We run a group of rehabilitation clinics and build our own equipment. We need a wearable lower-limb exoskeleton with powered hips and knees, so that patients who can't walk unaided can train with forearm crutches and one therapist behind them.

1. Sixty a year.
2. Wearers are 160 to 190 cm tall and weigh up to 100 kg, with thighs up to 530 mm round and calves up to 410 mm. Staff change leg length, hip width and back height between patients without tools.
3. Each hip and knee gives 40 N m continuously. Peaks are 90 N m at the hip and 110 N m at the knee. Speeds are 120 deg/s at the hip and 180 deg/s at the knee.
4. The wearer must be able to sit down and stand up: at least 95 degrees of hip flexion, 15 of hip extension and 100 of knee flexion. The toe must not drag when a leg swings.
5. The therapist steadies the wearer from behind and may pull with 250 N.
6. Four hours of walking on a charge, from our existing 29.4 V, 7 A lithium chargers.
7. At its widest setting, crutches aside, it passes a doorway 800 mm clear.
8. The therapist can stop it without relying on software. With the power gone the knees must not give way, and one helper must then be able to lower the wearer onto a chair.
9. Nothing against the body gets hotter than 43 °C (IEC 60601-1). Every body pad comes off for washing.
10. No more than 25 kg without the crutches.
11. Build cost of about €30,000 each, including a pair of bought crutches.
12. Our workshop mills, turns, welds, sews, prints plastics and assembles electronics. Regular suppliers cover sheet metal, castings, forgings, mouldings, gears, springs, tube work and finishing.

---

## What the wearer and the therapist ask of it

Body proportions turn height into lengths. A thigh is about 0.245 of height, so 392 to 466 mm. The knee stands at about 0.285 of height plus 25 mm of shoe, so 481 to 567 mm. I set the thigh at 370 to 490 mm, the shank at 420 to 590 mm from knee to footplate, and the pelvis at 320 to 460 mm between the thigh modules.

The load cases are:
- **Knee peak, 110 N m.** The thigh cuff is held 148 mm above the knee: 110/0.148 = 740 N.
- **Hip peak, 90 N m.** It twists the pelvis slide.
- **One-leg stance.** 100 kg of wearer and 30 kg of machine give about 1.3 kN; the frame's stresses under it are still to be worked out.
- **Therapist's pull.** 250 N at the top of a handle.

## Where the drives, slides and brakes go

| Choice | Taken | Rejected | Reason |
|---|---|---|---|
| Motor | beside the reducer, by belt | in line with it | The motor is 30 mm long. In line, a 60 mm joint becomes about 90 mm, where the arms swing |
| Ankle | sprung | driven | Reducer and motor alone add 1.1 kg at each foot |
| Thigh length | bars on the module faces | telescope between modules | Each module reaches 184 mm from its joint; a 392 mm thigh leaves 24 mm between them |
| Pelvis slide | bored square bar | open channel | A 36 mm channel with 2.5 mm walls sees about 420 MPa in shear at 90 N m |
| Knee brake | on the reducer's input | on the motor | A broken belt must not release the knee |
| Covers | printed | moulded | 14 moulds at about €5,000 add some €1,200 to each of the first 60 sets |

## One drive for four joints

A common drive keeps cost and spares down. A 30-tooth pulley drives a 36-tooth one, then a size 25 strain wave reducer. Its circular spline is the output, which makes 101:1. The total is 1.2 × 101 = 121.2:1. I assume 75% efficiency.

| | Needed | Motor gives | Reducer allows |
|---|---|---|---|
| Continuous | 40 N m | 0.45 × 121.2 × 0.75 = 41 N m | 47 N m |
| Peak, hip / knee | 90 / 110 N m | 1.35 × 121.2 × 0.75 = 123 N m | 110 N m |
| Knee speed | 180 deg/s | must turn at 30 × 121.2 = 3,636 rpm; to be tested | to be tested |

The knee uses all of the reducer's peak rating. The reducer's crossed-roller bearing carries the joint. A small outer bearing steadies it and is bonded last, where it finds itself, so that the two don't fight. The end stop sits at 59.25 mm radius: 110/0.05925 = 1.9 kN. It acts 1.2 degrees beyond the controller's range.

## Getting down safely without power

A spring-applied 1.6 N m brake holds each knee with 1.6 × 101 = 162 N m. When the safety supply drops, a relay at each hip and knee also shorts the motor's phases. The hips have no brakes, and with open motors little but friction would slow the trunk as it folds; shorted, each hip gives way at about 12 degrees a second under 49 N m, as each knee does with its brake released. Once both brake releases are latched over, the knees sink against the motors' drag.

The stop button on the right handle has two contacts. One opens the drive-supply relay. The other cuts the supply to the gate drivers, brakes and damping relays.

The brake coil takes 8 W at 24 V. After release it is held at 12 V, a quarter of the power, because it lies beside the wearer's knee. Left at 24 V, it would reach about 25 + 4 × 12 = 73 °C in a 25 °C room, so a timer circuit on the motor board, not the controller, makes the drop after 0.2 s.

## Lengths that staff can set

- **Thigh.** A bar lies on each face. If each takes half the knee's peak, the inner bar's first screw row sees 55,000/490 = 112 MPa. A toothed jaw bites into the outer bar in 5 mm steps.
- **Shank.** A slider runs in a channel and is held by a toothed plate and two cam levers. At full length 48 mm of it remains inside.
- **Pelvis.** At full width 69 mm of each slide remains in the beam. The loom's exit window is its weak place, estimated at 90 MPa.
- **Back.** Posts slide in grooved rails, and 62 mm stays guided at full height.
- **Hip tilt and foot angle.** These rarely change and are set with a key.

The ankle spring has 6.9 N/mm, is compressed 25 mm and acts 38 mm behind the pin: 6.6 N m. A 2.5 kg foot and shoe, 70 mm ahead of the pin, need 1.7 N m.

## Materials and processes for sixty sets

| Pieces | Material | Process and its demand |
|---|---|---|
| Drive side plates, shanks, pelvis beam, back rails | 6061-T6 | Milled; plate pockets have 3.2 mm corners for a 6 mm cutter |
| Output rings, thigh bars, jaws, pelvis slides and arms, soles | 7075-T6 | Milled; stress is higher here |
| Back, top and front plates | 6061-T6 | Laser-cut, holes drilled in jigs |
| Motor cans, caps, reducer lids | 6061-T6 | Turned; each pilot and bearing seat in one chucking |
| Motor and input shafts | Stainless 303 | Turned, then a drive flat milled |
| Ankle pins | Stainless 420 | Turned |
| Back, barrel, arm and motor covers | ABS | Printed |
| Thigh / calf shells | ABS / 6061-T6 | Cut flat, then formed / rolled |
| Harness, pads | Fabric, foam | Cut and shaped |

Motors, reducers, brakes, encoders, bearings, belts, cam levers, buckles, batteries, tablet and crutches are bought. Two seven-cell-series packs match the charger, since 7 × 4.2 = 29.4 V.

## One loom from the back to each knee

A 7 mm loom runs from the back through the bored pelvis slide to a coupler on the arm. It lies round the hip like a clock spring, and a coiled length in the thigh takes up the length setting. Pockets in both motor covers hold the coil at the shortest thigh.

## Building and servicing it

Each motor and reducer is built on the bench, then closed between its side plates. Hip and knee modules are joined by the bars; shank and foot follow. The back is built separately, the legs are hung on the pelvis slides, and the looms are plugged in before the back covers and harness go on.

The belt changes through a flush hatch, at the knee once the thigh cuff and the brake are off. The motor board is held by two screws. A leg comes off at its tilt bolt, loom coupler and seat strap.

## Check against the brief

1. **Volume:** suited to 60 a year; no moulds or casting patterns.
2. **Fit:** leg lengths met, and the three settings need no tools; that pelvis and back suit every wearer isn't shown and needs body measurements. Straps are estimated to admit 590 mm thighs and 460 mm calves; to be tested. The 277 mm sole leaves a tall wearer's shoe overhanging. This stays open: it must be lengthened unless the clinics agree otherwise.
3. **Torque and speed:** to be tested. Continuous torque has 1 N m in hand, and the knee's peak has none in the reducer, so the controller must cap the joint's torque at 110 N m. A shortfall would call for a larger drive.
4. **Travel:** met; hip 108 and 21 degrees for 95 and 15, knee 112 for 100. Toe lift to be tested on wearers.
5. **Pull:** to be tested. The handle's 20 mm spigot sees 250 × 158/785 = 50 MPa, and the pull adds 250 × 0.176 = 44 N m to the hip's twist of the slide; their joint stress at the loom's window must be calculated.
6. **Running time:** 291 Wh/70 W = 4.2 h. The 70 W is an estimate; to be tested. The charger's 29.4 V and 7 A are met (10 A socket), but the charging diodes' drop leaves the packs short of full: that must be counted in, and the packs enlarged if 4 h is missed.
7. **Doorway:** met, about 680 of 800 mm over the calf levers with the legs tilted 3 degrees out.
8. **Stop and lowering:** stop met, with two hardware channels; knees held by calculation, with 162 N m each against a 110 N m peak. The hips have no brakes, so the helper must steady the trunk, and can't while latching releases down at the knees: lowering by one helper is missed. Nobody may wear the machine until the releases are worked by cable from the handles and one helper has lowered a 100 kg dummy onto a chair. Still to be worked out are a latching hand lever, which must pull each release's tip through 49.5 × 0.70 = 35 mm, and the cables' way past the hip's swing and the settings of pelvis and thigh.
9. **Heat and washing:** brake estimated at 37 °C, at the 12 V hold that the timer circuit sets; this leaves out the motor beside it, whose heat must be added, like the braking resistor's behind the back pad, and kept within 43 °C; brake and drive housings are to be tested. Pad removal met, with a key for the shoulder straps.
10. **Mass:** missed. The estimate is 28.6 kg, 3.6 kg over; to be weighed. The milled frame must lose that and what the release cables add before the first sixty are built; this costs machining time, and the stresses must be worked out again.
11. **Cost:** not costed; parts and hours must be totalled against €30,000 before release. The common drive, printed covers and bought crutches serve it.
12. **Making:** within the workshop's and suppliers' trades, except the bare circuit boards, which need a maker.

Two more weak spots: the back posts see an estimated 250 MPa at full height under both hips' peak; their fatigue life must be checked by calculation, and the posts thickened if it is short. The 1.2 mm barrel end walls clear the tilted arms by an estimated 0.4 mm at the narrowest pelvis, too little for printed parts, so they must be cut back.

The model doesn't have the changes called for above yet: it still has the unlightened frame, the short sole, the close end walls and the brake releases worked at the knees, and it lacks the release cables and their hand lever.

design.py (build123d, millimetres) builds the pieces and their assembly, and ends with product, the parts list, where each made piece names the folder of its shop programs. Its other words: bodies: what moves as one, the first standing still; joins: how the copies of a body hold; joints: a tree, each at 0 in the pose drawn; stops: copies that meet at the end of a range; couples: gears, screws, belts and cables; springs: their two ends; cables: drawn only; order: each copy with the way it comes from, and how far; show: about six seconds of the product at work; beside: lies by the product; slings: cloth or cord fast to two bodies; bends: pressed aside as the other moves; yearly: how many are made in a year; spec: the ratings, loads, sizes and flows of such a product; drives: what moves each axis; balances: it walks, flies, swims or balances. Part 1 of 5:

FILE: design.py
"""Lower-limb rehabilitation exoskeleton: driven hips and knees, sprung ankles, settings for the wearer's size."""

import math
from bisect import bisect
from functools import cache
from itertools import accumulate

from build123d import *


# ---- The stance. The wearer faces -y; her left leg is at +x.
THIGH, THIGH_RANGE = 420, (370, 490)
SHANK, SHANK_RANGE = 455, (420, 590)  # knee axis to the top of the sole
PELVIS_W, PELVIS_RANGE = 410, (320, 460)  # between the thighs' inner plates
HIP_RANGE, KNEE_RANGE, ANKLE_RANGE = (-21, 108), (-2, 112), (-15, 25)
TILT_RANGE, EVERSION = (-4, 3), 5
TREAD_T, SOLE_T = 7.5, 9.5
SOLE_TOP = TREAD_T + SOLE_T
KNEE_Z = SOLE_TOP + SHANK
HIP_Z = KNEE_Z + THIGH
ANKLE_Z = SOLE_TOP + 77
INNER = PELVIS_W / 2

# ---- A drive module: X to the rear, -Y along the thigh, Z outward from the inner face.
DISC_R, MODULE_L, MODULE_T, REAR = 63, 184, 60, 47
PLATE_T, FLOOR_T, RIM_W = 14, 2.5, 3
OUTER_Z = MODULE_T - PLATE_T
CUTTER_R = 3.2  # inside corners of the plates' pockets
STRIP_X, LUG_X, COVER_Y, COVER_T = -12, 1, -50, 2  # where the motor cover meets the outer plate
SHOULDER = ((38, COVER_Y), (REAR, -56))  # room for the shank's head at full flexion
FACE_T, FACE_END = 2.5, 6
FACE_SCREWS = tuple((-DISC_R, y, z) for y in (-3, -169.5) for z in (7.5, MODULE_T - 7.5))
BEAM_X, BEAM_REAR = -55, -49
BEAM_BLOCKS = ((-71, -45), (-141, -127), (-183, -157))
BEAM_WEB, BEAM_RAIL = 2.5, 3.5
TIE_SCREWS = ((BEAM_X, -52), (BEAM_X, -176))
DOWELS = ((BEAM_X, -65), (BEAM_X, -163))
POST = (38, -62)
COVER_SCREW, COVER_POST = (-4, -56), (28, -154)
PLUG = (0, -38)
WELL_X, WELL_Z, WELL_DEPTH, COIL_R = (1, 44), (PLATE_T + 2.2, MODULE_T - COVER_T), 24, 16.5  # a closed pocket in the cover's end for the coiled thigh loom
GROMMET_AT, GROMMET_HOLE, DRAIN_W = (-171, 40), 16, 14  # Y and Z in the well's front wall; the loom's plugs pass the hole
MOTOR_BOARD, BOARD_AT, BOARD_Z, BOARD_PITCH = (112, 30), (-33.5, -123), 17, 51
BOARD_T, ACCESS_D = 1.6, 7
MOTOR_PLUGS = {"in": (-49.5, 10.5), "out": (-49.5, -10.5), "phases": (-21, -10.5), "brake": (8.5, -11.5), "motor encoder": (23, -11.5), "joint encoder": (39, -11.5)}
DAMPER_BOARD, DAMPER_AT, DAMPER_HOLES, DAMPER_PLUGS = (44, 22), (22, -139.5), ((-18, 7), (18, 7)), {"phases": (-6.5, 6.8), "coil": (7, 7.2)}

GEAR_D, GEAR_Z, GEAR_PCD, GEAR_RATIO = 110, 18, 102, 101
SPLINE_D, SPLINE_Z, SPLINE_PCD = 84, 40.4, 76
WAVE_Z, WAVE_BORE, WAVE_PCD = 29, 24, 30
SEAL_D, SPLINE_SEAL_D, SEAL_CORD, SEAL_GROOVE = 90, 66, 1.5, (2, 1.15)
BELT_PITCH, BELT_W, MOTOR_TEETH, INPUT_TEETH, CENTRES, MOTOR_WAY = 3, 9, 30, 36, 97.5, -82
PULLEY_Z, PULLEY_W = 3.3, 10.2
HATCH_R, HATCH_W, HATCH_LEDGE, HATCH_T = 21, 37, 2, 1.5
CAN_D, CAN_TOP, CAN_PCD, CAP_D, CAP_TOP = 60, 41, 55, 61, 43.5
STATOR_D, STACK_Z, STACK_L, ROTOR_BORE = 50, 20.5, 14, 16
BRAKE_D, BRAKE_T, BRAKE_SEAT, BRAKE_PCD, BRAKE_HUB, BRAKE_WAY = 60, 14, 8.5, 54, 10, -120  # on the knee's inner face; its lever points forward, so far from the belt's line
RELEASE_RING, RELEASE_Z, RELEASE_W, RELEASE_L, RELEASE_SWING = (14, 22), (6, 9), 9, 54, 40  # the brake's hand release
BEARING_W, BOND = 5, 0.015  # seats are so much wider a side and journals so much thinner, for retaining compound that a puller frees
MOTOR_BEARINGS, INPUT_BEARINGS, HUB_BEARING = (15, 37.5), (15.5, 37.5), 54
HUB_SEAT = 21.08  # the hub's bearing goes on last and is bonded where it finds itself, so that it doesn't fight the reducer's
FLAT_DEPTH = 0.5
STOP_R, STOP_W, STOP_ARC, STOP_Z, OVERRUN = 59.25, 4.5, 8, 6, 1.2  # the lug meets its groove's ends so many degrees past the controller's range

# ---- The output ring and what is screwed to its tongue: X along the tongue.
RING_R, RING_Z, RING_TOP = 61, 15, 45
BAND_W, BAND_T, BAND_GAP = 28, 1, 25
TONGUE_W, TONGUE_END = 36, 92
TONGUE_SCREWS = tuple((x, y) for x in (71, 85) for y in (-11, 11))
LOOM_D, LOOM_W, LOOM_Z, LOOM_BEND_R = 7, 9, 36, 21
TROUGH_R, TROUGH_Z, RAMP_Z, CUP_Z = 47.5, 39.5, 37.5, 34
SLEEVE_X, SLEEVE_L, SLEEVE_D = 76, 12, 10
GUARD_T, GUARD_END, GUARD_SCREWS = 1, 72, ((54.5, -15), (54.5, 15))
HEAD_W, HEAD_R, HEAD_END, HEAD_Z, HEAD_TOP, LID_W = 52, 64.5, 98, 4, 56, 46
HIP_NECK, KNEE_NECK = 35, 90  # degrees from the rear toward the module's round end

# ---- The thigh's slide.
BAR_X, BAR_W, BAR_T, INNER_BAR_T, CHANNEL_D = -31, 32, 7, 6, 2
BAR_Z = MODULE_T - CHANNEL_D
BAR_TOP = 41  # below the hip axis, as set
PAD_Y, PAD_FRONT, PAD_ROWS = (-157, -105), -59, (-113, -145)
OUTER_PAD = tuple((x, y) for x in (-46, -22) for y in PAD_ROWS)
INNER_PAD = tuple((BAR_X + x, y) for x in (-10, 10) for y in PAD_ROWS)
TOOTH_PITCH, TOOTH_D, TOOTH_GAP, SCALE_W = 5, 1.2, 2.6, 12
JAW_Y, JAW_W, JAW_TOP, SKEWER_PITCH = -134, 28, 71, 48
SKEWERS = tuple((BAR_X + x * SKEWER_PITCH / 2, JAW_Y) for x in (-1, 1))
CAM_R, CAM_LIFT, WASHER_T = 8, 1.3, 1.6
CUFF_BOLT, GUIDE_SCREWS = (-7, -148), ((12, -137), (12, -159))
GUIDE_RIB = 10

# ---- The shank, in its leaning frame: X down the bar, Z outward from its middle.
LEAN, SHANK_MID, SHANK_W, SHANK_T, SHANK_END = 6, 33, 44, 26, 220
FACET, FACET_START = 3, 82  # along the outer face's edges
SEAT_Z, SEAT_END = 47, 152
SLIDER_W, SLIDER_FLOOR, SLIDER_TOP, CHANNEL_START = 30, 1, 37, 1.5
STUDS, RACK_Y = (185, 207), 10
CLAMP_SPAN, CLAMP_T, CLAMP_HOLES = (125, 214), 9, range(138, 199, 15)
WINDOW = (112, 168)
PIN_W, PIN_D, PIN_L, FORK_GAP = -4, 8, 45, 24
PIN_DROP, THRUST_ARM, THRUST_L, LUG_R, BRIDGE_T = 14, 28, 11, 8, 10  # the eversion pin lies below the ankle's axis and its thrust screw above
LEAN_SIN, LEAN_COS = math.sin(math.radians(LEAN)), math.cos(math.radians(LEAN))
PIN_S = (KNEE_Z - ANKLE_Z + PIN_DROP - HEAD_END - PIN_W * LEAN_SIN) / LEAN_COS
ANKLE_X = INNER + SHANK_MID - PIN_S * LEAN_SIN + PIN_W * LEAN_COS

# ---- The ankle: X to the rear, Y up from its axis, Z outward from the eversion pin.
BLOCK_Z, FOOT_Z, FOOT_FACE = (-20, -11), (-31, -21), -9
JOURNAL_D, JOURNAL_END, JOURNAL_FLANGE, JOURNAL_PCD, END_WASHER_T = 14, 5, (36, 3.5), 25, 3.2
BUSH_D, BUSH_L, BUSH_FLANGE = 16, 12, (22, 1)
HUB_R, FINGER_R, FINGER_L, LIMIT_Y, LIMIT_L = 17, 6, 40, -37, 30
SPRING_X, SPRING_Z, SPRING_Y, SPRING_OD, SPRING_WIRE, SPRING_COILS, SPRING_FREE = 38, -15.5, (-20, 35), 20, 2.5, 10.5, 80  # 6.6 N m lifts the toe
SEAT_T, SPIGOT_H = 2, 5
BRACKET_X, BRACKET_H = (-38, 46), ANKLE_Z - SOLE_TOP
SOLE_SCREWS = (-26, 4, 34)
HEEL_STRAP_Z, HEEL_STRAP_W = 35, 34
# The left sole from the heel round the outside to the toe: x, y, radius.
SOLE = ((84, 72, 38), (172, 72, 22), (172, -20, 0), (186, -30, 0), (186, -95, 30), (196, -115, 30), (196, -205, 52), (90, -205, 40), (90, -112, 30), (84, -92, 30))
SOLE_SKIN, SOLE_RIB, HEEL_HOLE = 2.5, 4, ((128, 30), 20)
SOLE_CORE = ((200, 80), (150, 80), (156, 4), (128, -14, 12), (124, -58, 12), (142, -92, 12), (200, -104))  # solid round the bracket's front corner
SOLE_RIBS = (((168, -80), (176, -205)), ((152, -80), (140, -205)), ((136, -70), (102, -205)), ((80, -141), (200, -141)), ((80, -66), (140, -66)), ((80, -12), (140, -24)))
FOOT_STRAPS = {"instep": (-66, 84, 186, 112), "toe": (-141, 90, 196, 80)}  # y, the sole's edges, height
WEB_T, WEB_W, TAB_TOP = 2.5, 38, 34
INSTEP_PAD_W, INSTEP_PAD_T = 56, 5
EYE_R, EYE_STEP = 1.5 * WEB_T, WEB_T + 0.2  # where webbing turns round a 5 mm bar and lies back on itself
LADDER_W, LADDER_T, LADDER_PITCH, LADDER_TAIL, BUCKLE_BASE = 20, 2, 4, 40, 2

# ---- The cuffs, round the middle of the wearer's leg: x outward, y to the rear.
SHELL_T, CALF_SHELL_T, LINER_T, CUFF_STRAP_T, STAY_T, STAY_W = 3, 4, 6, 4, 6, 56
THIGH_CUFF, THIGH_STRAPS, THIGH_CUFF_RANGE = (74, -92, 61.5, 55, SHELL_T), (96, 176), (-25, 25)  # half width, front, rear, corner, wall
CALF_CUFF, CALF_STRAPS = (63, -62, 66, 44, CALF_SHELL_T), (-120, -182)
THIGH_CUFF_Z, CALF_CUFF_Z = (75, 118, 195), (-101, -150, -201)  # the edge toward the knee, the same behind the leg, the far edge
LAP, LAP_RIVETS, WING_RIVETS = 30, (7, 20), tuple((-9, z) for z in (-18, 0, 18))
CALF_SHELL_END, CALF_WING_R, CALF_RIVETS = -37, 26, tuple((-29, z) for z in (-15, 0, 15))
LINER_COINS = {"Thigh": (((-22, 116), (-4, 182)), ((8, 135), (8, 178))), "Calf": (((-2, -151),), ((0, -175),))}  # y and z on both sides, x and z behind
CALF_X, CALF_BACK_RANGE, CALF_IN_RANGE = 122, (-10, 30), (-10, 20)
GUIDE_T, GUIDE_FLOOR, CUFF_SLIDE_L, CUFF_SLIDE_W, CUFF_SLIDE_T, NUT_FLOOR = 9, INNER_BAR_T, 96, 36, 11, 5
CUFF_SCREWS = tuple((y, z) for y in (-28, -2) for z in (-12, 12))
CALF_BAR_Z, CALF_BAR_W, CALF_BAR_T, CALF_GROOVE = -128, 26, 12, 3
CALF_ARM_Z, CALF_ARM_T, CALF_ARM_SCREWS, SADDLE_T, SADDLE_PITCH = -175, 10, (214, 234), 8, (24, 18)
ANCHOR_X, ANCHOR_T, ANCHOR_EARS, ANCHOR_BAR, ANCHOR_Z = (5, 37), 15, (11, 6), 30, 8  # the seat strap's
SEAT_BEND, SEAT_BACK, SEAT_ANGLE, SEAT_LOCK, SEAT_TAIL = 80, 135, 34, 44, 10

# ---- The pelvis, in a frame on the barrel's axis that leans forward with the back.
BACK_LEAN, HIP_IN_PELVIS = 5, (-180, -50)
SLIDE_W, BEAM_L, BEAM_WALL, BEAM_FLOOR, SLIDE_PLAY = 36, 288, 7, 5, 0.2
SLIDE_START, SLIDE_BORE, BORE_Z, BORE_END, WIDTH_STUD = 50, 31, 0.5, 206, 82
LOOM_ENTRY, LOOM_EXIT, WINDOW_W = 102, (184, 204), 20  # the openings in the slide's top
TILT_Z, TILT_Y, FORK_Z = 24, -8, 40
ARM_Z, ARM_SCREWS = (12, 48), ((-78, -10), (-32, 8))  # the second holds the inner cover only
BARREL_R, COVER_WALL, CAP_R, CAP_Z, ARM_COVER_END = 44, 2.5, 38, 70, -107
ARM_ROWS = ((-116, -25, 24, 1, 59, 6), (-98, -27, 32, 1, 59, 6), (-80, -31, 39, 0, 61, 6), (-60, -39, 45, -3, 64, 5.5), (-40, -47, 49, -8, 69, 5), (-20, -51, 51, -12, 72, 4.5), (-4, -52, 52, -13, 73, 4.5), (52, -52, 52, -13, 73, 4.5))
HANDLE_D, GRIP_D, GRIP_Z, HANDLE_TOP = 25, 33, (90, 176), 186
SPIGOT_D, SPIGOT_L, HEAD_SCREW = 20, 35, (14.6, 181)
COUPLER, COUPLER_X = (36, 14, 11), 122  # on the arm, so far from the hip
BASE_T = 8
BASE_Z = SLIDE_W / 2 + SLIDE_PLAY
BASE_TOP = BASE_Z + BASE_T
BASE_SCREWS = tuple((s * x, y * (SLIDE_W + BEAM_WALL) / 2) for s in (1, -1) for x in (35, 90, 137) for y in (1, -1))
BARREL_SCREW = 70
BARREL_END_T = 1.2  # the end wall lies on the beam, and clears the tilted arm at the narrowest pelvis
WIDTH_NUT, HEIGHT_NUT = (22, 7), (24, 23.6)

# ---- The back unit, in the same frame.
BACK_W, RAIL_T, RAIL_Y, BACK_TOP, BACK_PLATE_T = 270, 12, (-60, -32), 342, 2
RAIL_X = (BACK_W - RAIL_T) / 2
RAIL_FOOT, RAIL_FRONT, RAIL_REAR = (-53, -39), (50, 140, 230, 300), (50, 170, 214, 305)
SEAM_Z, BACK_REAR = 192, -3
HEIGHT_STUD, HEIGHT_TRAVEL, POST_Y, POST_T, POST_Z, POST_GROOVE = 322, 75, (-55, -41), 8, (205, 451), 2  # the post's tail stays in its groove at the full height
TOP_PLATE_Z, TOP_PLATE_T, TOP_SCREWS = 344, 3, (358, 400, 438)
TABLET, TABLET_AT, TABLET_TILT, HOLDER_SCREWS = (210, 124, 9), (5, 390), 32, (362, 420)
BATTERY, BATTERY_X, BATTERY_Z, CLIP_Z, CLIP_T = (70, 38, 132), 62, BASE_TOP + 2, 95, 1.5
BATTERY_PAD = (*BATTERY[:2], BATTERY_Z - BASE_TOP, 5)
MAIN_BOARD, MAIN_AT, MAIN_HOLES, STANDOFF = (130, 96), (-28, 262), (120, 86), 8
COMPUTER, COMPUTER_AT, COMPUTER_HOLES, COMPUTER_HOLE = (30, 65), (72, 262), (23, 58), 2.75
RESISTOR, RESISTOR_AT, RESISTOR_HOLES = (50, 29, 15), (68, 322), (39.7, 21.4)
MAIN_PLUGS = {"right battery": (-44, 38), "right leg": (-20, 38), "left leg": (20, 38), "left battery": (44, 38), "switch": (-56, 14), "socket": (56, 18), "computer": (57, -12), "right handle": (-57, -8), "left handle": (57, -28), "resistor": (17, 11)}
SWITCH_AT, JACK_AT = (-40, 212), (40, 212)

# ---- The harness, in the same frame.
# Every pad is loop-backed foam with a washable cloth laminated to the body's side, whose edge is turned over the foam and stitched; it is drawn as a flat face
CLOTH_T, COIN_D, COIN_T = 0.5, 20, 1.5  # the pads pull off hook-tape coins
CORSET_T, CORSET_X, CORSET_Z = 8.5, 164, (12, 210)
CORSET_UPPER, CORSET_LOWER = ([(-60, z), (60, z)] for z in (190, BASE_Z + BASE_T / 2))
BELLY_T, BELLY_Y, BELLY_CORNER, BELLY_ANGLE, BELLY_Z, BELLY_ROUND = 14.5, -320, 80, 32, (-40, 168), 45
BELTS, LOOP_X, SIDE_LOOP_Y, BELT_END = (38, 104), 38, -188, -175
BUCKLE_AT, BUCKLE_BAR, LOCK_AT, LOCK_BAR, CHEST_BUCKLE_X = 50, 20, 55, 7, 22  # along the belly pad's flanks; from a buckle's middle to its bars
SHOULDER_T, SHOULDER_X, SHOULDER_SCREWS, CHEST_Y, CHEST_Z = 10.5, 62, (362, 388), -288, 300
SIDE_STRAP_W, SIDE_STRAP_Z, ADJUSTER_AT, SIDE_TAIL = 25, 184, (129, 244), (177, -175)
SIDE_HANG, SIDE_HANG_ANGLE = (380, SIDE_STRAP_W, WEB_T, 2), 18  # the side strap's free end, which folds over and hangs; drawn as a piece of its own
LUMBAR_PAD, BACK_PAD, BELT_LOOP, BELLY_ZIP = (150, 170, 12, 25), (220, 120, 12, 20), (25, 130, WEB_T, 2), (104, 8, 1.5, 1)  # width, height, thickness, corner
CHEST_W, CHEST_END = 20, 130
CHEST_TAIL, TAIL_X, TAIL_HANG = (120, CHEST_W, WEB_T, 2), -42, -102
CRUTCH_TIP, CRUTCH_TOP, CRUTCH_TUBE, CRUTCH_COLLARS = (595, -430), (350, -200, 800), 22, (292, 350)

UP, DOWN = (0, 0, 1), (0, 0, -1)
PITCH = {2.5: 0.45, 3: 0.5, 4: 0.7, 5: 0.8, 6: 1, 8: 1.25, 10: 1.5}
CLEAR = {2.5: 2.9, 3: 3.4, 4: 4.5, 5: 5.5, 6: 6.4, 8: 8.4, 10: 10.2}
SUNK_HEAD = 2.24  # ISO 10642: head over thread diameter
LARGE_WASHER = {4: (4.3, 12, 1), 5: (5.3, 15, 1.2)}  # ISO 7093: bore, outside, thickness
RIVET_D, RIVET_HOLE, RIVET_HEAD = 4, 4.1, (7, 2.4)
CLINCH_NUT = {4: (5.4, 7.9), 5: (6.4, 8.7)}  # hole in the sheet, outside


# ================================================================ Drawing aids
def polar(r, degrees, centre=(0, 0)):
    return centre[0] + r * math.cos(math.radians(degrees)), centre[1] + r * math.sin(math.radians(degrees))


def circle_of(d, count, first=0):
    return [polar(d / 2, first + 360 * k / count) for k in range(count)]


def level(z, points):
    return [(x, y, z) for x, y in points]


MOTOR_AT = polar(CENTRES, MOTOR_WAY)
GEAR_SCREWS = circle_of(GEAR_PCD, 12, 15)[1:-1]  # the belt, along +X, takes the place of two
CAN_FEET = [polar(CAN_PCD / 2, a) for a in (0, 105, -105)]
CAP_SCREWS = circle_of(CAN_PCD, 4, 45)
HATCH_SCREWS = [(-HATCH_R - 6, 0), polar(HATCH_W / 2 + 6, 45, (CENTRES, 0))]
BRAKE_SCREWS = circle_of(BRAKE_PCD, 3, 60)
DAMPER_SCREWS = [(DAMPER_AT[0] + x, DAMPER_AT[1] + y) for x, y in DAMPER_HOLES]
BEND_AT = (math.sqrt((TROUGH_R + LOOM_BEND_R) ** 2 - LOOM_BEND_R ** 2), LOOM_BEND_R)  # the loom turns about it, from the tongue into the trough
TROUGH_START = math.degrees(math.atan2(BEND_AT[1], BEND_AT[0]))
*BOARD_SCREWS, BOARD_PIN = [(BOARD_AT[0], BOARD_AT[1] + k * BOARD_PITCH) for k in (-1, 1, 0)]
BELT_LINE = Rot(0, 0, MOTOR_WAY)
MOTOR_SEAT = Pos(*MOTOR_AT) * BELT_LINE
LEANING = Pos(HEAD_END, 0, SHANK_MID) * Rot(0, LEAN, 0)
ARM_NECK = Pos(*HIP_IN_PELVIS) * Rot(0, 0, HIP_NECK - BACK_LEAN)
TABLET_SEAT = Pos(0, *TABLET_AT) * Rot(TABLET_TILT - 90, 0, 0)


def point(frame, *xyz):
    return tuple((frame * Pos(*xyz)).position)


def flat_points(frame, points):
    return [point(frame, *p)[:2] for p in points]


def runs(corners, closed=False):
    """The straights and arcs of a line through corners (x, y) or (x, y, radius)."""
    spots, edges, ends = [Vector(*c[:2]) for c in corners], [], []
    for k, (corner, spot) in enumerate(zip(corners, spots)):
        if len(corner) < 3 or not corner[2]:
            ends.append((spot, spot, None))
            continue
        back, on = (spots[k - 1] - spot).normalized(), (spots[(k + 1) % len(spots)] - spot).normalized()
        half = math.radians(back.get_angle(on)) / 2
        a, b = (spot + way * (corner[2] / math.tan(half)) for way in (back, on))
        ends.append((a, b, Edge.make_three_point_arc(a, spot + (back + on).normalized() * corner[2] * (1 / math.sin(half) - 1), b)))
    for (_, leave, arc), following in zip(ends, ends[1:] + [ends[0] if closed else None]):
        edges += [arc] if arc else []
        if following and (following[0] - leave).length > 1e-6:
            edges.append(Edge.make_line(leave, following[0]))
    return edges


def outline(*corners, mode=Mode.ADD):
    """Sketch: a polygon whose corners may be rounded."""
    add(Face(Wire(runs(corners, closed=True))), mode=mode)


def span(x0, x1, y0, y1, r=0, mode=Mode.ADD):
    """Sketch: a rectangle between limits."""
    outline((x0, y0, r), (x1, y0, r), (x1, y1, r), (x0, y1, r), mode=mode)


def discs(points, r, mode=Mode.ADD):
    with Locations(*points):
        Circle(r, mode=mode)


def slot(a, b, width, mode=Mode.ADD):
    """Sketch: a slot between two centres."""
    way = Vector(*b) - Vector(*a)
    with Locations(Vector(*a) + way / 2):
        SlotCenterToCenter(way.length, width, rotation=math.degrees(math.atan2(way.Y, way.X)), mode=mode)


def corners_near(sketch, *points):
    return [sketch.sketch_local.vertices().sort_by_distance((*p, 0))[0] for p in points]


def revolved(profile):
    """A solid about Z from (radius, z) or (radius, z, chamfer)."""
    spots, rim = [Vector(p[0], 0, p[1]) for p in profile], []
    for k, (p, spot) in enumerate(zip(profile, spots)):
        rim += [spot + (spots[i % len(spots)] - spot).normalized() * p[2] for i in (k - 1, k + 1)] if len(p) > 2 and p[2] else [spot]
    return Solid.revolve(Face(Wire.make_polygon(rim)), 360, Axis.Z)


def turn(*profile, mode=Mode.ADD):
    add(revolved(profile), mode=mode)


def holes(at, way, *steps, lead=0, point=0):
    """Holes from the points along way, in steps of (diameter, depth), with a lead-in chamfer and the drill's point."""
    profile, top = [(0, 0), (steps[0][0] / 2 + lead, 0)], lead
    for d, depth in steps:
        profile += [(d / 2, top)] * bool(top) + [(d / 2, depth)]
        top = depth
    tool = revolved(profile + [(0, top + point)])
    add([tool.moved(Plane(p, z_dir=way).location) for p in at], mode=Mode.SUBTRACT)


def tapped(at, way, size, depth, blind=False):
    holes(at, way, (size, depth), *[(round(size - PITCH[size], 2), depth + 2 * PITCH[size])] * blind)


def countersunk(at, way, size, depth):
    holes(at, way, (CLEAR[size], depth), lead=(SUNK_HEAD * size - CLEAR[size]) / 2)


def handed(hand, about=Plane.XZ):
    if hand < 0:
        mirror(about=about, mode=Mode.REPLACE)


def band(line, t, low, high, shift=0):
    """A strip of thickness t bent along a line in XY, or so far to its left, from low to high in Z."""
    edges = runs(line)
    rims = [[[e.position_at(u) + Vector(0, 0, 1).cross(e.tangent_at(u)) * (shift + s * t / 2) for u in (0, 0.5, 1)] for e in edges] for s in (1, -1)]
    rim = [Edge.make_line(p[0], p[2]) if e.geom_type == GeomType.LINE else Edge.make_three_point_arc(*p) for side in rims for e, p in zip(edges, side)]
    with BuildSketch(Plane.XY.offset(low)) as section:
        add(Face(Wire([*rim, Edge.make_line(rims[0][0][0], rims[1][0][0]), Edge.make_line(rims[0][-1][2], rims[1][-1][2])])))
    extrude(section.sketch, amount=high - low, dir=UP)


def mirrored(line):
    return [(-x, *rest) for x, *rest in line]


def eye(at, heading, side, lap=0, r=EYE_R):
    """The corners of webbing that arrives abreast of a bar, turns round it to the left (1) or right (-1) and lies back on itself."""
    closed = -11 - 2 * (r - EYE_R)
    corners = [(r, 0, r), (r, 2 * r, r), (-3, 2 * r, 6), (closed, EYE_STEP, 6), *[(closed - lap, EYE_STEP, 0)] * bool(lap)]
    return [(*polar(side * v, heading + 90, polar(u, heading, at)), radius) for u, v, radius in corners]


def shaped_band(line, t, rows, shift=0, step=6):
    """A bent strip whose edges wander through rows of (share of its length, low, high)."""
    path = Wire(runs(line))
    count, sections = round(path.length / step), []
    for k in range(count + 1):
        u = k / count
        a, b = next((a, b) for a, b in zip(rows, rows[1:]) if u <= b[0])
        low, high = (Vector(0, 0, p + (q - p) * (u - a[0]) / (b[0] - a[0])) for p, q in zip(a[1:], b[1:]))
        left = Vector(UP).cross(path.tangent_at(u))
        at, side = path.position_at(u) + left * shift, left * (t / 2)
        sections.append(Wire.make_polygon([at + side + low, at - side + low, at - side + high, at + side + high]))
    add(Solid.make_loft(sections))


def section(x, y0, y1, z0, z1, n):
    """A full oval across X; n is 2 for an ellipse, 6 nearly square."""
    y, z, edges = (y0 + y1) / 2, (z0 + z1) / 2, []
    for high in (z1 - z, z0 - z):
        turns = [k * math.pi / 400 for k in range(401)]
        fine = [Vector(x, y + (y1 - y) * math.copysign(abs(math.cos(a)) ** (2 / n), math.cos(a)), z + high * (abs(math.sin(a)) ** (2 / n) if 0 < k < 400 else 0)) for k, a in enumerate(turns)]
        run = [0, *accumulate((b - a).length for a, b in zip(fine, fine[1:]))]
        spots = [(bisect(run, s := run[-1] * k / 12) - 1, s) for k in range(1, 12)]
        points = [fine[0], *(fine[i] + (fine[i + 1] - fine[i]) * ((s - run[i]) / (run[i + 1] - run[i])) for i, s in spots), fine[-1]]
        ways = [Vector(0, 0, way * high).normalized() * (run[-1] / 12) for way in (1, -1)]
        edges.append(Edge.make_spline(points, ways, parameters=list(range(13)), scale=False))
    return Wire(edges)


def even(rows, count=22):
    """Rows at even steps, on curves through the given ones that never overshoot them."""
    steps = [math.hypot(b[0] - a[0], max(abs(v - u) for u, v in zip(a[1:5], b[1:5]))) for a, b in zip(rows, rows[1:])]
    rates = [[(v - u) / h for u, v in zip(a, b)] for a, b, h in zip(rows, rows[1:], steps)]
    slopes = [rates[0], *([2 * p * q / (p + q) if p * q > 0 else 0 for p, q in zip(a, b)] for a, b in zip(rates, rates[1:])), rates[-1]]
    for i in range(count):
        s, k = i * sum(steps) / (count - 1), 0
        while k < len(steps) - 1 and s > steps[k]:
            s, k = s - steps[k], k + 1
        t, h = s / steps[k], steps[k]
        yield [(1 + 2 * t) * (1 - t) ** 2 * a + t * (1 - t) ** 2 * h * p + t * t * (3 - 2 * t) * b + t * t * (t - 1) * h * q for a, b, p, q in zip(rows[k], rows[k + 1], slopes[k], slopes[k + 1])]


@cache
def arm_skin(wall=0):
    """The pelvis arm's outer body, or the room inside that wall; it ends in a barrel about Z."""
    rows = [(x, y0 + wall, y1 - wall, z0 + wall, z1 - wall, n) for x, y0, y1, z0, z1, n in ARM_ROWS]
    _, _, r, z0, z1, n = rows.pop()
    for f in (1, 0.99, 0.97, 0.93, 0.87, 0.8, 0.7, 0.6, 0.5, 0.4, 0.3, 0.2, 0.12):
        tip = (z1 - z0) / 2 * 1.3 * (1 - f) ** 4
        rows.append((r * math.sqrt(1 - f * f), -r * f, r * f, z0 + tip, z1 - tip, n))
    return Solid.make_loft([section(*row) for row in even(rows)])


# ================================================================ Drive modules
def disc_and_strip(rear):
    """Sketch: a module's round end and its straight part."""
    Circle(DISC_R)
    outline((-DISC_R, 0), (-DISC_R, -MODULE_L), (rear[-1][0], -MODULE_L, 3), *rear[::-1])


def beam_lands(grow):
    """Sketch: takes the front beam's seats out of a pocket."""
    for y0, y1 in BEAM_BLOCKS:
        span(-DISC_R - 10, BEAM_REAR - 0.5 + grow, y0 - grow, y1 + grow, 2 + grow, mode=Mode.SUBTRACT)


def hatch(grow, ears=0, braked=False):
    """Sketch: the opening over the belt, from the reducer's axis along +X."""
    Circle(HATCH_R + grow)
    slot((0, 0), (CENTRES, 0), HATCH_W + 2 * grow)
    if ears:
        for at, centre in list(zip(HATCH_SCREWS, (0, CENTRES)))[braked:]:
            slot((centre, 0), at, ears)


@cache
def make_belt_cover(braked):
    """Lies flush in the inner face, either way up; the belt is changed through its opening. At the knee one end lies under the brake."""
    with BuildPart() as cover:
        with BuildSketch():
            hatch(HATCH_LEDGE - 0.3, 8.4, braked)
            if braked:
                Circle(HATCH_R + HATCH_LEDGE + 0.3, mode=Mode.SUBTRACT)
                span(-BRAKE_D, HATCH_R - 6, -BRAKE_D, BRAKE_D, mode=Mode.SUBTRACT)
        extrude(amount=HATCH_T)
        holes(level(0, HATCH_SCREWS[braked:]), UP, (CLEAR[3], HATCH_T))
    return cover.part


def stop_arc(first, last):
    """Sketch: the stop lug, or the groove that it sweeps between two angles of the output ring."""
    first, last = first - STOP_ARC, last + STOP_ARC
    SlotArc(Edge.make_three_point_arc(*(polar(STOP_R, a) for a in (first, (first + last) / 2, last))), STOP_W)


@cache
def make_inner_plate(hip, hand):
    """Carries the reducer in a pilot, the motor on three slots and the board; the belt runs in its pocket, and the joint's stop in a groove round the reducer."""
    c, feet, gear_screws, hatch_screws = CUTTER_R, flat_points(MOTOR_SEAT, CAN_FEET), flat_points(BELT_LINE, GEAR_SCREWS), flat_points(BELT_LINE, HATCH_SCREWS[not hip:])
    brake_screws, studs = ([], SKEWERS) if hip else (flat_points(BELT_LINE, BRAKE_SCREWS), [CUFF_BOLT])
    sweep = (HIP_NECK + HIP_RANGE[0], HIP_NECK + HIP_RANGE[1]) if hip else (KNEE_NECK - KNEE_RANGE[1], KNEE_NECK - KNEE_RANGE[0])
    nudge = Vector(*polar(0.75, MOTOR_WAY))  # the belt is tensioned by so much each way
    with BuildSketch() as cutter_path:
        outline((RIM_W - DISC_R + c, -20), (RIM_W - DISC_R + c, RIM_W - MODULE_L + c), (REAR - RIM_W - c, RIM_W - MODULE_L + c), (REAR - RIM_W - c, -62), (0, -20))
        Circle(GEAR_D / 2 + 2 + c, mode=Mode.SUBTRACT)
        Circle(GEAR_D / 2 - 1 - c)
        slot((0, 0), MOTOR_AT, 42 - 2 * c)
        discs(gear_screws, 5.5 + c, Mode.SUBTRACT)
        if not hip:  # the way of the brake's lead
            slot(*(polar(r, MOTOR_WAY + BRAKE_WAY / 2) for r in (45, 62)), 1)
        discs(feet, 6 + c, Mode.SUBTRACT)
        discs(hatch_screws + brake_screws + DAMPER_SCREWS, 4 + c, Mode.SUBTRACT)
        discs([POST, studs[-1]], 6 + c, Mode.SUBTRACT)
        for y in PAD_ROWS:
            slot((-DISC_R, y), (INNER_PAD[-1][0], y), 10 + 2 * c, Mode.SUBTRACT)
            if hip:  # both ribs run on to the rear skewer's boss, and carry its pull to the inner bar
                slot((INNER_PAD[-1][0], y), SKEWERS[1], 10 + 2 * c, Mode.SUBTRACT)
        if not hip:  # two ribs back the cuff's guide; they end short of the capacitors under the board
            for x, y in GUIDE_SCREWS:
                slot((INNER_PAD[-1][0], y), (x, y), GUIDE_RIB + 2 * c, Mode.SUBTRACT)
        discs([COVER_POST, *GUIDE_SCREWS, *BOARD_SCREWS, BOARD_PIN], 4.5 + c, Mode.SUBTRACT)
        beam_lands(c)
    with BuildPart() as plate:
        with BuildSketch() as blank:
            disc_and_strip(((0, SHOULDER[0][1]), SHOULDER[0], (*SHOULDER[1], 3)))
            fillet(corners_near(blank, SHOULDER[0]), c)
        extrude(amount=PLATE_T)
        with BuildSketch(Plane.XY.offset(PLATE_T)):
            Circle(GEAR_D / 2 + 2)
            Circle(GEAR_D / 2, mode=Mode.SUBTRACT)
        extrude(amount=GEAR_Z + 2 - PLATE_T)
        holes([(0, 0, GEAR_Z + 2)], DOWN, (GEAR_D, 1), lead=0.5)
        with BuildSketch(Plane.XY.offset(PLATE_T)):
            discs([*BOARD_SCREWS, BOARD_PIN, *DAMPER_SCREWS], 3.2)
        extrude(amount=BOARD_Z - PLATE_T)
        with BuildSketch(Plane.XY.offset(BOARD_Z)):  # the board lifts off this pin and comes out at the module's end
            discs([BOARD_PIN], 1.45)
        extrude(amount=BOARD_T)
        with BuildSketch(Plane.XY.offset(FLOOR_T)):
            add(cutter_path.sketch)
            offset(amount=c)
        extrude(amount=GEAR_Z + 2, mode=Mode.SUBTRACT)
        with BuildSketch(Plane.XY.offset(STOP_Z)):
            stop_arc(sweep[0] - OVERRUN, sweep[1] + OVERRUN)
        extrude(amount=PLATE_T - STOP_Z, mode=Mode.SUBTRACT)
        for grow, ears, depth in ((HATCH_LEDGE, 9, HATCH_T), (0, 0, FLOOR_T)):
            with BuildSketch(Plane(BELT_LINE)):
                hatch(grow, ears, not hip)
                if not hip:
                    slot((0, 0), polar(HATCH_R + 3, BRAKE_WAY), 2 * c)
            extrude(amount=depth, mode=Mode.SUBTRACT)
        tapped(level(HATCH_T, hatch_screws), UP, 3, 6, blind=True)
        for width, depth in ((6.4, 6), (CLEAR[3], PLATE_T)):
            with BuildSketch():
                for foot in feet:
                    slot(tuple(Vector(*foot) - nudge), tuple(Vector(*foot) + nudge), width)
            extrude(amount=depth, mode=Mode.SUBTRACT)
        holes(level(0, gear_screws), UP, (8, 6), (CLEAR[4], PLATE_T))
        holes(level(0, [*TIE_SCREWS, POST]), UP, (8, 4.5), (CLEAR[4], PLATE_T))
        holes(level(0, studs), UP, (CLEAR[6], PLATE_T))
        holes(level(PLATE_T, DOWELS), DOWN, (5, 7), (4.8, 8.5), lead=0.4)
        if not hip:
            tapped(level(0, INNER_PAD), UP, 5, PLATE_T)
            tapped(level(0, brake_screws), UP, 3, PLATE_T)
        tapped(level(0, GUIDE_SCREWS), UP, 4, PLATE_T)
        tapped(level(BOARD_Z, BOARD_SCREWS + DAMPER_SCREWS) + level(PLATE_T, [COVER_POST]), DOWN, 3, 8, blind=True)
        tapped(FACE_SCREWS[::2], (1, 0, 0), 3, 6.5, blind=True)
        handed(hand)
    return plate.part


@cache
def make_outer_plate(hip, hand):
    """The face of a module: channel for the thigh bar, relief pockets and the output's second bearing."""
    c, pocket_z = CUTTER_R, MODULE_T - 4.5
    bar_end = THIGH - THIGH_RANGE[0] - BAR_TOP
    with BuildSketch() as cutter_path:
        Circle(DISC_R - RIM_W - c)
        span(RIM_W - DISC_R + c, STRIP_X - RIM_W - c, RIM_W - MODULE_L + c, 0)
        Circle(22 + c, mode=Mode.SUBTRACT)
        discs([COVER_SCREW], 4.5 + c, Mode.SUBTRACT)
        slot(FACE_SCREWS[0][:2], (6 - DISC_R, FACE_SCREWS[0][1]), 7 + 2 * c, Mode.SUBTRACT)
        if hip:  # lands under both edges of the bar, where the jaw presses it
            for s in (1, -1):
                span(BAR_X + s * (BAR_W / 2 - 4 - c), BAR_X + s * 50, JAW_Y - JAW_W / 2 - c, JAW_Y + JAW_W / 2 + c, 2 + c, Mode.SUBTRACT)
        else:
            discs(OUTER_PAD, 6 + c, Mode.SUBTRACT)
        beam_lands(c)
    with BuildSketch() as relief_path:
        span(-DISC_R, -2 - c, bar_end + 4 + c, DISC_R)
        outline((3 + c, DISC_R), (3 + c, 0), polar(80, -20), (80, DISC_R))
        Circle(54 - c, mode=Mode.INTERSECT)
        Circle(17 + c, mode=Mode.SUBTRACT)
    with BuildPart() as plate:
        with BuildSketch(Plane.XY.offset(OUTER_Z)) as blank:
            disc_and_strip(((STRIP_X, 0),))
            span(STRIP_X - 10, LUG_X + 5, CUFF_BOLT[1] - 9, JAW_Y + 9, 4)
            slot(POST, polar(50, math.degrees(math.atan2(POST[1], POST[0]))), 12)
            fillet(corners_near(blank, (STRIP_X, -62), (STRIP_X, JAW_Y + 9), (STRIP_X, CUFF_BOLT[1] - 9), (28, -57), (38, -50)), c)
        extrude(amount=PLATE_T)
        with BuildSketch(Plane.XY.offset(MODULE_T)):  # the motor cover lies flush, on two ledges
            outline((STRIP_X, COVER_Y, c), (STRIP_X, -80), (DISC_R, -80), (DISC_R, COVER_Y))
            span(LUG_X, REAR, -MODULE_L, JAW_Y + 20)
        extrude(amount=-COVER_T, mode=Mode.SUBTRACT)
        with BuildSketch(Plane.XY.offset(MODULE_T)):
            span(BAR_X - BAR_W / 2 - 0.05, BAR_X + BAR_W / 2 + 0.05, -MODULE_L - 10, bar_end, c)
            if not hip:
                span(PAD_FRONT - 0.2, BAR_X, PAD_Y[0] - 0.2, PAD_Y[1] + 0.2, c)
        extrude(amount=-CHANNEL_D, mode=Mode.SUBTRACT)
        with BuildSketch(Plane.XY.offset(MODULE_T)):
            add(relief_path.sketch)
            offset(amount=c)
        extrude(amount=-1.5, mode=Mode.SUBTRACT)
        with BuildSketch(Plane.XY.offset(OUTER_Z)):
            add(cutter_path.sketch)
            offset(amount=c)
        extrude(amount=pocket_z - OUTER_Z, mode=Mode.SUBTRACT)
        with BuildSketch(Plane.XY.offset(OUTER_Z)):  # seat of the joint encoder and way for its lead
            Circle(15.5)
            slot((0, 0), polar(30, -130), 7)
        extrude(amount=4, mode=Mode.SUBTRACT)
        with BuildSketch(Plane.XY.offset(OUTER_Z)):  # the lead crosses above the loom
            slot(polar(21, -130), polar(30, -130), 7)
        extrude(amount=pocket_z - OUTER_Z, mode=Mode.SUBTRACT)
        holes([(0, 0, MODULE_T)], DOWN, (HUB_SEAT, PLATE_T), lead=0.5)
        holes(level(OUTER_Z, BOARD_SCREWS[1:]), UP, (ACCESS_D, PLATE_T))  # a driver reaches the board's far screw
        tapped(FACE_SCREWS[1::2], (1, 0, 0), 3, 6.5, blind=True)
        holes(level(MODULE_T, [PLUG]), DOWN, (10, PLATE_T), lead=0.4)
        holes(level(OUTER_Z, SKEWERS if hip else [CUFF_BOLT]), UP, (CLEAR[6], PLATE_T))
        holes(level(OUTER_Z, DOWELS), UP, (5, 7), (4.8, 8.5), lead=0.4)
        tapped(level(OUTER_Z, TIE_SCREWS), UP, 4, 9.7, blind=True)
        tapped(level(OUTER_Z, [POST]), UP, 4, PLATE_T)
        tapped(level(OUTER_Z, [COVER_SCREW]), UP, 3, PLATE_T)
        if not hip:
            tapped(level(OUTER_Z, OUTER_PAD), UP, 5, PLATE_T)
        handed(hand)
    return plate.part


@cache
def make_front_beam():
    """Three blocks on a web hold the side plates apart; the board's sockets are reached through its window."""
    with BuildPart() as beam:
        with BuildSketch(Plane.XY.offset(PLATE_T)):
            span(-DISC_R, BEAM_WEB - DISC_R, BEAM_BLOCKS[-1][0], BEAM_BLOCKS[0][1])
            for y0, y1 in BEAM_BLOCKS:
                span(-DISC_R, BEAM_REAR, y0, y1)
        extrude(amount=OUTER_Z - PLATE_T)
        with BuildSketch(Plane.YZ.offset(-DISC_R)):
            span(BEAM_BLOCKS[1][1] + 1, BEAM_BLOCKS[0][0] - 1, PLATE_T + BEAM_RAIL, OUTER_Z - BEAM_RAIL, 7.5)
        extrude(amount=BEAM_WEB, mode=Mode.SUBTRACT)
        holes(level(PLATE_T, TIE_SCREWS), UP, (CLEAR[4], OUTER_Z - PLATE_T))
        holes(level(PLATE_T, SKEWERS[:1]), UP, (CLEAR[6], OUTER_Z - PLATE_T))
        holes(level(OUTER_Z, DOWELS), DOWN, (5, OUTER_Z - PLATE_T), lead=0.4)
    return beam.part


@cache
def make_front_plate():
    """The flat front of a module; X runs toward the joint, Z forward."""
    with BuildPart() as plate:
        with BuildSketch():
            span(-MODULE_L, FACE_END, -MODULE_T / 2, MODULE_T / 2, 1)
        extrude(amount=FACE_T)
        countersunk([(y, z - MODULE_T / 2, FACE_T) for _, y, z in FACE_SCREWS], DOWN, 3, FACE_T)
    return plate.part


@cache
def make_motor_cover(hand):
    """Closes the rear half of a module: outer face, rear wall and end wall. What falls into the loom's well runs out through the rear wall."""
    edge, top, rib, floor = STRIP_X + 0.3, COVER_Y - 0.3, JAW_Y + 12, WELL_DEPTH - MODULE_L
    with BuildPart() as cover:
        with BuildSketch(Plane.XY.offset(PLATE_T + 0.2)):
            outline((BEAM_REAR + 0.5, -MODULE_L), (REAR, -MODULE_L, 3), SHOULDER[1], (REAR - COVER_T, SHOULDER[1][1]), (REAR - COVER_T, COVER_T - MODULE_L, 1), (BEAM_REAR + 0.5, COVER_T - MODULE_L))
        extrude(amount=MODULE_T - PLATE_T - 0.2)
        with BuildSketch(Plane.XY.offset(OUTER_Z - 0.2)):
            span(-DISC_R, edge, -MODULE_L, 0)
        extrude(amount=MODULE_T, mode=Mode.SUBTRACT)
        with BuildSketch(Plane.XY.offset(PLATE_T + 0.2)):  # keeps fingers from the belt
            outline((39.5, -51), SHOULDER[1], (REAR, SHOULDER[1][1] - 1.8), (REAR - COVER_T, SHOULDER[1][1] - 1.1), (38.4, -52.7))
        extrude(amount=OUTER_Z - PLATE_T - 0.4)
        with BuildSketch(Plane.XY.offset(MODULE_T - COVER_T)):
            outline((edge, top, CUTTER_R), (edge, -MODULE_L), (REAR, -MODULE_L, 3), SHOULDER[1], (SHOULDER[0][0], top))
            span(STRIP_X - 5, LUG_X + 0.5, CUFF_BOLT[1] - 12.5, JAW_Y + 12.5, 3, Mode.SUBTRACT)
        extrude(amount=COVER_T)
        with BuildSketch(Plane.XY.offset(MODULE_T - COVER_T)):  # rib
            span(LUG_X + 0.5, REAR - COVER_T, rib - 2.5, rib)
        extrude(amount=-9)
        with BuildSketch(Plane.XY.offset(PLATE_T + 0.2)):  # the well
            span(WELL_X[0] - COVER_T, REAR - COVER_T, COVER_T - MODULE_L, floor + COVER_T)
        extrude(amount=WELL_Z[1] - PLATE_T - 0.2)
        with BuildSketch(Plane.XZ.offset(-floor)):
            span(*WELL_X, *WELL_Z, 6)
        extrude(amount=WELL_DEPTH, mode=Mode.SUBTRACT)
        with BuildSketch(Plane.YZ.offset(WELL_X[1])):  # its drain
            span(floor - 3, floor, (sum(WELL_Z) - DRAIN_W) / 2, (sum(WELL_Z) + DRAIN_W) / 2)
        extrude(amount=REAR - WELL_X[1], mode=Mode.SUBTRACT)
        holes(level(MODULE_T, [COVER_SCREW, COVER_POST]), DOWN, (CLEAR[3], COVER_T))
        holes([(WELL_X[0], *GROMMET_AT)], (-1, 0, 0), (GROMMET_HOLE, COVER_T))
        handed(hand)
    return cover.part


@cache
def make_grommet():
    """Slit, so that it goes on a loom that has its plugs; z = 0 is the wall's inner face."""
    bore, neck, rim = LOOM_D / 2, GROMMET_HOLE / 2 + 0.1, GROMMET_HOLE / 2 + 2
    with BuildPart() as grommet:
        turn((bore, -1.5), (rim, -1.5, 0.8), (rim, 0), (neck, 0), (neck, COVER_T), (rim, COVER_T), (rim, COVER_T + 1.5, 0.8), (bore, COVER_T + 1.5))
    return grommet.part


def loom_bend(turned, side=1):
    """On the loom's way from the tongue into the trough, after so many degrees of its bend."""
    x, y = polar(LOOM_BEND_R, -90 - turned, BEND_AT)
    return x, side * y


def guard_outline(grow):
    """Sketch: the strip that roofs the loom where the hip plate's rim sweeps over it."""
    (x, y), half = GUARD_SCREWS[1], LOOM_W / 2 + 3
    right = [(x - 3.5 - grow, y + 3.5 + grow, 3.2), (x + 3.5 + grow, y + 3.5 + grow, 3.2), (x + 3.5 + grow, half + grow, 3.2), (GUARD_END + grow, half + grow, 3.2)]
    outline(*right, *[(u, -v, r) for u, v, r in right[::-1]], (x - 3.5 - grow, -half - 3, 0), (x + 1 - grow, -half + 1, 3.2), (x + 1 - grow, half - 1, 3.2), (x - 3.5 - grow, half + 3, 0))


@cache
def make_loom_guard():
    with BuildPart() as guard:
        with BuildSketch(Plane.XY.offset(RING_TOP - GUARD_T)):
            guard_outline(0)
        extrude(amount=GUARD_T)
        holes(level(RING_TOP, GUARD_SCREWS), DOWN, (CLEAR[2.5], GUARD_T))
    return guard.part

@cache
def make_output_ring():
    """A cup over the reducer, screwed to its circular spline; the loom runs along its tongue into a trough that is shallow where the leg's load passes."""
    skirt, pilot = GEAR_D / 2 + 0.6, SPLINE_D / 2
    with BuildPart() as ring:
        with BuildSketch(Plane.XY.offset(RING_Z)) as blank:
            Circle(RING_R)
            span(0, TONGUE_END, 0.03 - TONGUE_W / 2, TONGUE_W / 2 - 0.03, 7)
            fillet(corners_near(blank, (58, TONGUE_W / 2), (58, -TONGUE_W / 2)), 5.2)
        extrude(amount=RING_TOP - RING_Z)
        turn((0, RING_Z), (57.5, RING_Z), (57.5, GEAR_Z + 2.5), (skirt, GEAR_Z + 2.5), (skirt, CUP_Z), (pilot + 0.5, CUP_Z), (pilot, CUP_Z + 0.5), (pilot, SPLINE_Z), (30.5, SPLINE_Z), (30.5, INPUT_BEARINGS[1]), (0, INPUT_BEARINGS[1]), mode=Mode.SUBTRACT)
        turn((0, RING_TOP), (7, RING_TOP), (7, HUB_BEARING), (5.99, HUB_BEARING), (5.99, HUB_BEARING + BEARING_W - 0.2, 0.4), (0, HUB_BEARING + BEARING_W - 0.2))
        with BuildSketch(Plane.XY.offset(RING_Z)):  # the stop lug hangs from the skirt, so that its force returns through the reducer's bearing
            stop_arc(0, 0)
            Circle(STOP_R + STOP_W / 2 - 0.6, mode=Mode.INTERSECT)
            Circle(STOP_R - STOP_W / 2 + 0.6, mode=Mode.SUBTRACT)
        extrude(amount=STOP_Z + 1 - RING_Z)
        for z, turned, width in ((LOOM_Z, 24, LOOM_W), (RAMP_Z, 90 - TROUGH_START, LOOM_W - 0.4)):  # the loom climbs in its bend, for either hand
            with BuildSketch(Plane.XY.offset(z)):
                slot(loom_bend(0), (TONGUE_END + 5, 0), width)
                for s in (1, -1):
                    SlotArc(Edge.make_three_point_arc(*(loom_bend(k * turned / 2, s) for k in range(3))), width)
            extrude(amount=RING_TOP - z, mode=Mode.SUBTRACT)
        for z, r, width, first in ((TROUGH_Z, TROUGH_R, LOOM_W - 0.8, TROUGH_START), (RAMP_Z, TROUGH_R + 3.25, LOOM_W + 6.5, 90)):
            with BuildSketch(Plane.XY.offset(z)):
                SlotArc(Edge.make_three_point_arc(*(polar(r, a) for a in (first, 180, -first))), width)
            extrude(amount=RING_TOP - z, mode=Mode.SUBTRACT)
        with BuildSketch(Plane.XY.offset(RING_TOP)):
            guard_outline(0.2)
        extrude(amount=-GUARD_T, mode=Mode.SUBTRACT)
        tapped(level(RING_TOP - GUARD_T, GUARD_SCREWS), DOWN, 2.5, 7, blind=True)
        holes([(0, 0, INPUT_BEARINGS[1])], UP, (19 + 2 * BOND, BEARING_W + 0.3), lead=0.4)
        tapped([(0, 0, RING_TOP - 5)], UP, 5, 20)
        countersunk(level(RING_TOP, circle_of(SPLINE_PCD, 12, 15)), DOWN, 4, 5)  # flush, for the loom lies over them
        holes(level(RING_TOP, TONGUE_SCREWS), DOWN, (CLEAR[5], RING_TOP - RING_Z))
    return ring.part


BLUE_BAND_R = RING_R + BAND_T / 2 + 0.02
BLUE_BAND_LINE = [polar(BLUE_BAND_R, BAND_GAP), *[(*polar(BLUE_BAND_R / math.cos(math.radians((180 - BAND_GAP) / 3)), BAND_GAP + (180 - BAND_GAP) * k / 3), BLUE_BAND_R) for k in (1, 3, 5)], polar(BLUE_BAND_R, -BAND_GAP)]


@cache
def make_blue_band():
    with BuildPart() as strip:
        band(BLUE_BAND_LINE, BAND_T, (MODULE_T - BAND_W) / 2, (MODULE_T + BAND_W) / 2)
    return strip.part


@cache
def make_gear_lid():
    """Shuts the grease in the reducer and carries the input shaft's bearing."""
    r, seat = GEAR_D / 2 - 0.02, INPUT_BEARINGS[0]
    with BuildPart() as lid:
        turn((8.25, PLATE_T), (r, PLATE_T, 0.5), (r, GEAR_Z, 0.3), (12.5, GEAR_Z), (12.5, seat + 5.5, 0.4), (9.5 + BOND, seat + 5.5, 0.4), (9.5 + BOND, seat), (8.25, seat))
        holes(level(GEAR_Z, GEAR_SCREWS), DOWN, (CLEAR[4], GEAR_Z - PLATE_T))
    return lid.part


def shaft_flat(d):
    """Cuts the flat that drives the D-bores of a pulley and of the brake's hub."""
    with BuildSketch(Plane.XY.offset(PULLEY_Z + PULLEY_W)) as flat:
        span(d / 2 - FLAT_DEPTH, d, -d, d)
    extrude(flat.sketch, amount=-MODULE_T, mode=Mode.SUBTRACT)


@cache
def make_input_shaft(braked):
    """The knee's goes on through its pulley into the brake, which so holds the joint without the belt."""
    low, high, end, r = INPUT_BEARINGS[0] + BEARING_W, INPUT_BEARINGS[1], -BRAKE_HUB if braked else PULLEY_Z, 5 - BOND
    with BuildPart() as shaft:
        turn((0, end), (r, end, 0.4), (r, low), (6.2, low), (6.2, WAVE_Z - 3), (19, WAVE_Z - 3, 0.3), (19, WAVE_Z, 0.3), (WAVE_BORE / 2 - 0.01, WAVE_Z), (WAVE_BORE / 2 - 0.01, WAVE_Z + 3, 0.4),
             (6.2, WAVE_Z + 3), (6.2, high), (r, high), (r, high + BEARING_W - 0.3, 0.4), (0, high + BEARING_W - 0.3))
        holes(level(WAVE_Z - 3, circle_of(WAVE_PCD, 4)), UP, (CLEAR[3], 3))
        shaft_flat(10)
    return shaft.part


@cache
def make_rotor_shaft():
    low, high, end, r = MOTOR_BEARINGS[0] + BEARING_W, MOTOR_BEARINGS[1], MOTOR_BEARINGS[1] + BEARING_W + 0.5, 4 - BOND
    with BuildPart() as shaft:
        turn((0, PULLEY_Z), (r, PULLEY_Z, 0.4), (r, low), (5, low), (5, STACK_Z), (ROTOR_BORE / 2 - 0.02, STACK_Z, 0.3), (ROTOR_BORE / 2 - 0.02, STACK_Z + STACK_L, 0.3), (5, STACK_Z + STACK_L), (5, high, 0.3), (r, high), (r, end, 0.4), (0, end))
        shaft_flat(8)
    return shaft.part


@cache
def make_motor_can():
    r, bore, seat = CAN_D / 2, STATOR_D / 2 + 0.02, MOTOR_BEARINGS[0]
    with BuildPart() as can:
        turn((7, PLATE_T), (r, PLATE_T), (r, CAN_TOP), (bore, CAN_TOP, 0.5), (bore, STACK_Z), (bore - 0.6, STACK_Z), (bore - 0.6, PLATE_T + 3), (11, PLATE_T + 3), (11, seat + BEARING_W), (8 + BOND, seat + BEARING_W, 0.4), (8 + BOND, seat), (7, seat))
        with BuildSketch(Plane.XY.offset(CAN_TOP)):  # ways for the leads, one for each hand
            span(-5, 5, -CAN_D, CAN_D)
        extrude(amount=-7, mode=Mode.SUBTRACT)
        tapped(level(PLATE_T, CAN_FEET), UP, 3, 7, blind=True)
        tapped(level(CAN_TOP, CAP_SCREWS), DOWN, 2.5, 7, blind=True)
    return can.part


@cache
def make_motor_cap():
    seat = MOTOR_BEARINGS[1]
    with BuildPart() as cap:
        turn((8 + BOND, seat, 0.4), (10, seat, 0.3), (10, seat + 2), (STATOR_D / 2, seat + 2, 0.4), (STATOR_D / 2, CAN_TOP), (CAP_D / 2, CAN_TOP), (CAP_D / 2, CAP_TOP, 0.3), (7, CAP_TOP), (7, seat + BEARING_W + 0.2), (8 + BOND, seat + BEARING_W + 0.2))
        holes(level(CAP_TOP, CAP_SCREWS), DOWN, (CLEAR[2.5], CAP_TOP - CAN_TOP))
    return cap.part


@cache
def make_hub_cap():
    """Clamps the inner ring of the output's second bearing."""
    with BuildPart() as cap:
        turn((2.75, 0), (7.2, 0), (7.2, 1), (8, 1), (8, 6.5, 1), (4.5, 6.5, 0.3), (4.5, 2), (2.75, 2))
    return cap.part


@cache
def make_spacer(size):
    """Stands between the side plates, round a screw."""
    with BuildPart() as spacer:
        turn((CLEAR[size] / 2, 0), (size / 2 + 2, 0, 0.3), (size / 2 + 2, OUTER_Z - PLATE_T, 0.3), (CLEAR[size] / 2, OUTER_Z - PLATE_T))
    return spacer.part


@cache
def make_service_plug():
    """Shuts the hole through which the output ring's screws are checked."""
    with BuildPart() as plug:
        with BuildSketch():
            RectangleRounded(16, 16, 2)
        extrude(amount=2.4)
        turn((0, 0), (5.02, 0), (5.02, -4.6), (5.5, -5), (4, -7), (0, -7))
        holes([(0, 0, 2.4)], DOWN, (9, 0.9))
    return plug.part


@cache
def make_motor_board():
    with BuildPart() as board:
        with BuildSketch():
            RectangleRounded(*MOTOR_BOARD, 2)
            discs([(k * BOARD_PITCH, 0) for k in (-1, 0, 1)], 1.6, Mode.SUBTRACT)
        extrude(amount=BOARD_T)
    return board.part


@cache
def make_damper_board():
    with BuildPart() as board:
        with BuildSketch():
            RectangleRounded(*DAMPER_BOARD, 2)
            discs(DAMPER_HOLES, 1.6, Mode.SUBTRACT)
        extrude(amount=BOARD_T)
    return board.part


# ---- Bought parts of a drive
def seal_groove(d, z):
    r, (width, depth) = (d + SEAL_CORD) / 2, SEAL_GROOVE
    turn((r - width / 2, z), (r + width / 2, z), (r + width / 2, z + depth), (r - width / 2, z + depth), mode=Mode.SUBTRACT)


@cache
def make_flexspline():
    """Hat-shaped flexspline on the outer ring of the crossed-roller bearing."""
    r = SPLINE_D / 2 + 0.1
    with BuildPart() as part:
        turn((31, GEAR_Z), (GEAR_D / 2 - 0.01, GEAR_Z, 0.3), (GEAR_D / 2 - 0.01, 33.5, 0.3), (r, 33.5), (r, GEAR_Z + 1), (31.6, GEAR_Z + 1), (31.6, 36.5), (31, 36.5))
        seal_groove(SEAL_D, GEAR_Z)
        tapped(level(GEAR_Z, GEAR_SCREWS), UP, 4, 10)
    return part.part


@cache
def make_circular_spline():
    with BuildPart() as part:
        turn((33, GEAR_Z + 1.2), (SPLINE_D / 2 - 0.01, GEAR_Z + 1.2), (SPLINE_D / 2 - 0.01, SPLINE_Z, 0.3), (31.7, SPLINE_Z), (31.7, WAVE_Z), (33, WAVE_Z))
        seal_groove(SPLINE_SEAL_D, SPLINE_Z - SEAL_GROOVE[1])
        tapped(level(SPLINE_Z, circle_of(SPLINE_PCD, 12, 15)), DOWN, 4, 9)
    return part.part


@cache
def make_wave_generator():
    with BuildPart() as part:
        turn((WAVE_BORE / 2, WAVE_Z), (30.9, WAVE_Z), (30.9, WAVE_Z + 6.5), (WAVE_BORE / 2, WAVE_Z + 6.5))
        tapped(level(WAVE_Z, circle_of(WAVE_PCD, 4)), UP, 3, 6.5)
    return part.part


@cache
def make_stator():
    r, top = STATOR_D / 2, STACK_Z + STACK_L
    with BuildPart() as part:
        turn((15.5, STACK_Z), (16.5, STACK_Z), (16.5, STACK_Z - 3, 1), (r - 1.2, STACK_Z - 3, 1), (r - 1.2, STACK_Z), (r, STACK_Z), (r, top), (r - 1.2, top), (r - 1.2, top + 3, 1), (16.5, top + 3, 1), (16.5, top), (15.5, top))
    return part.part
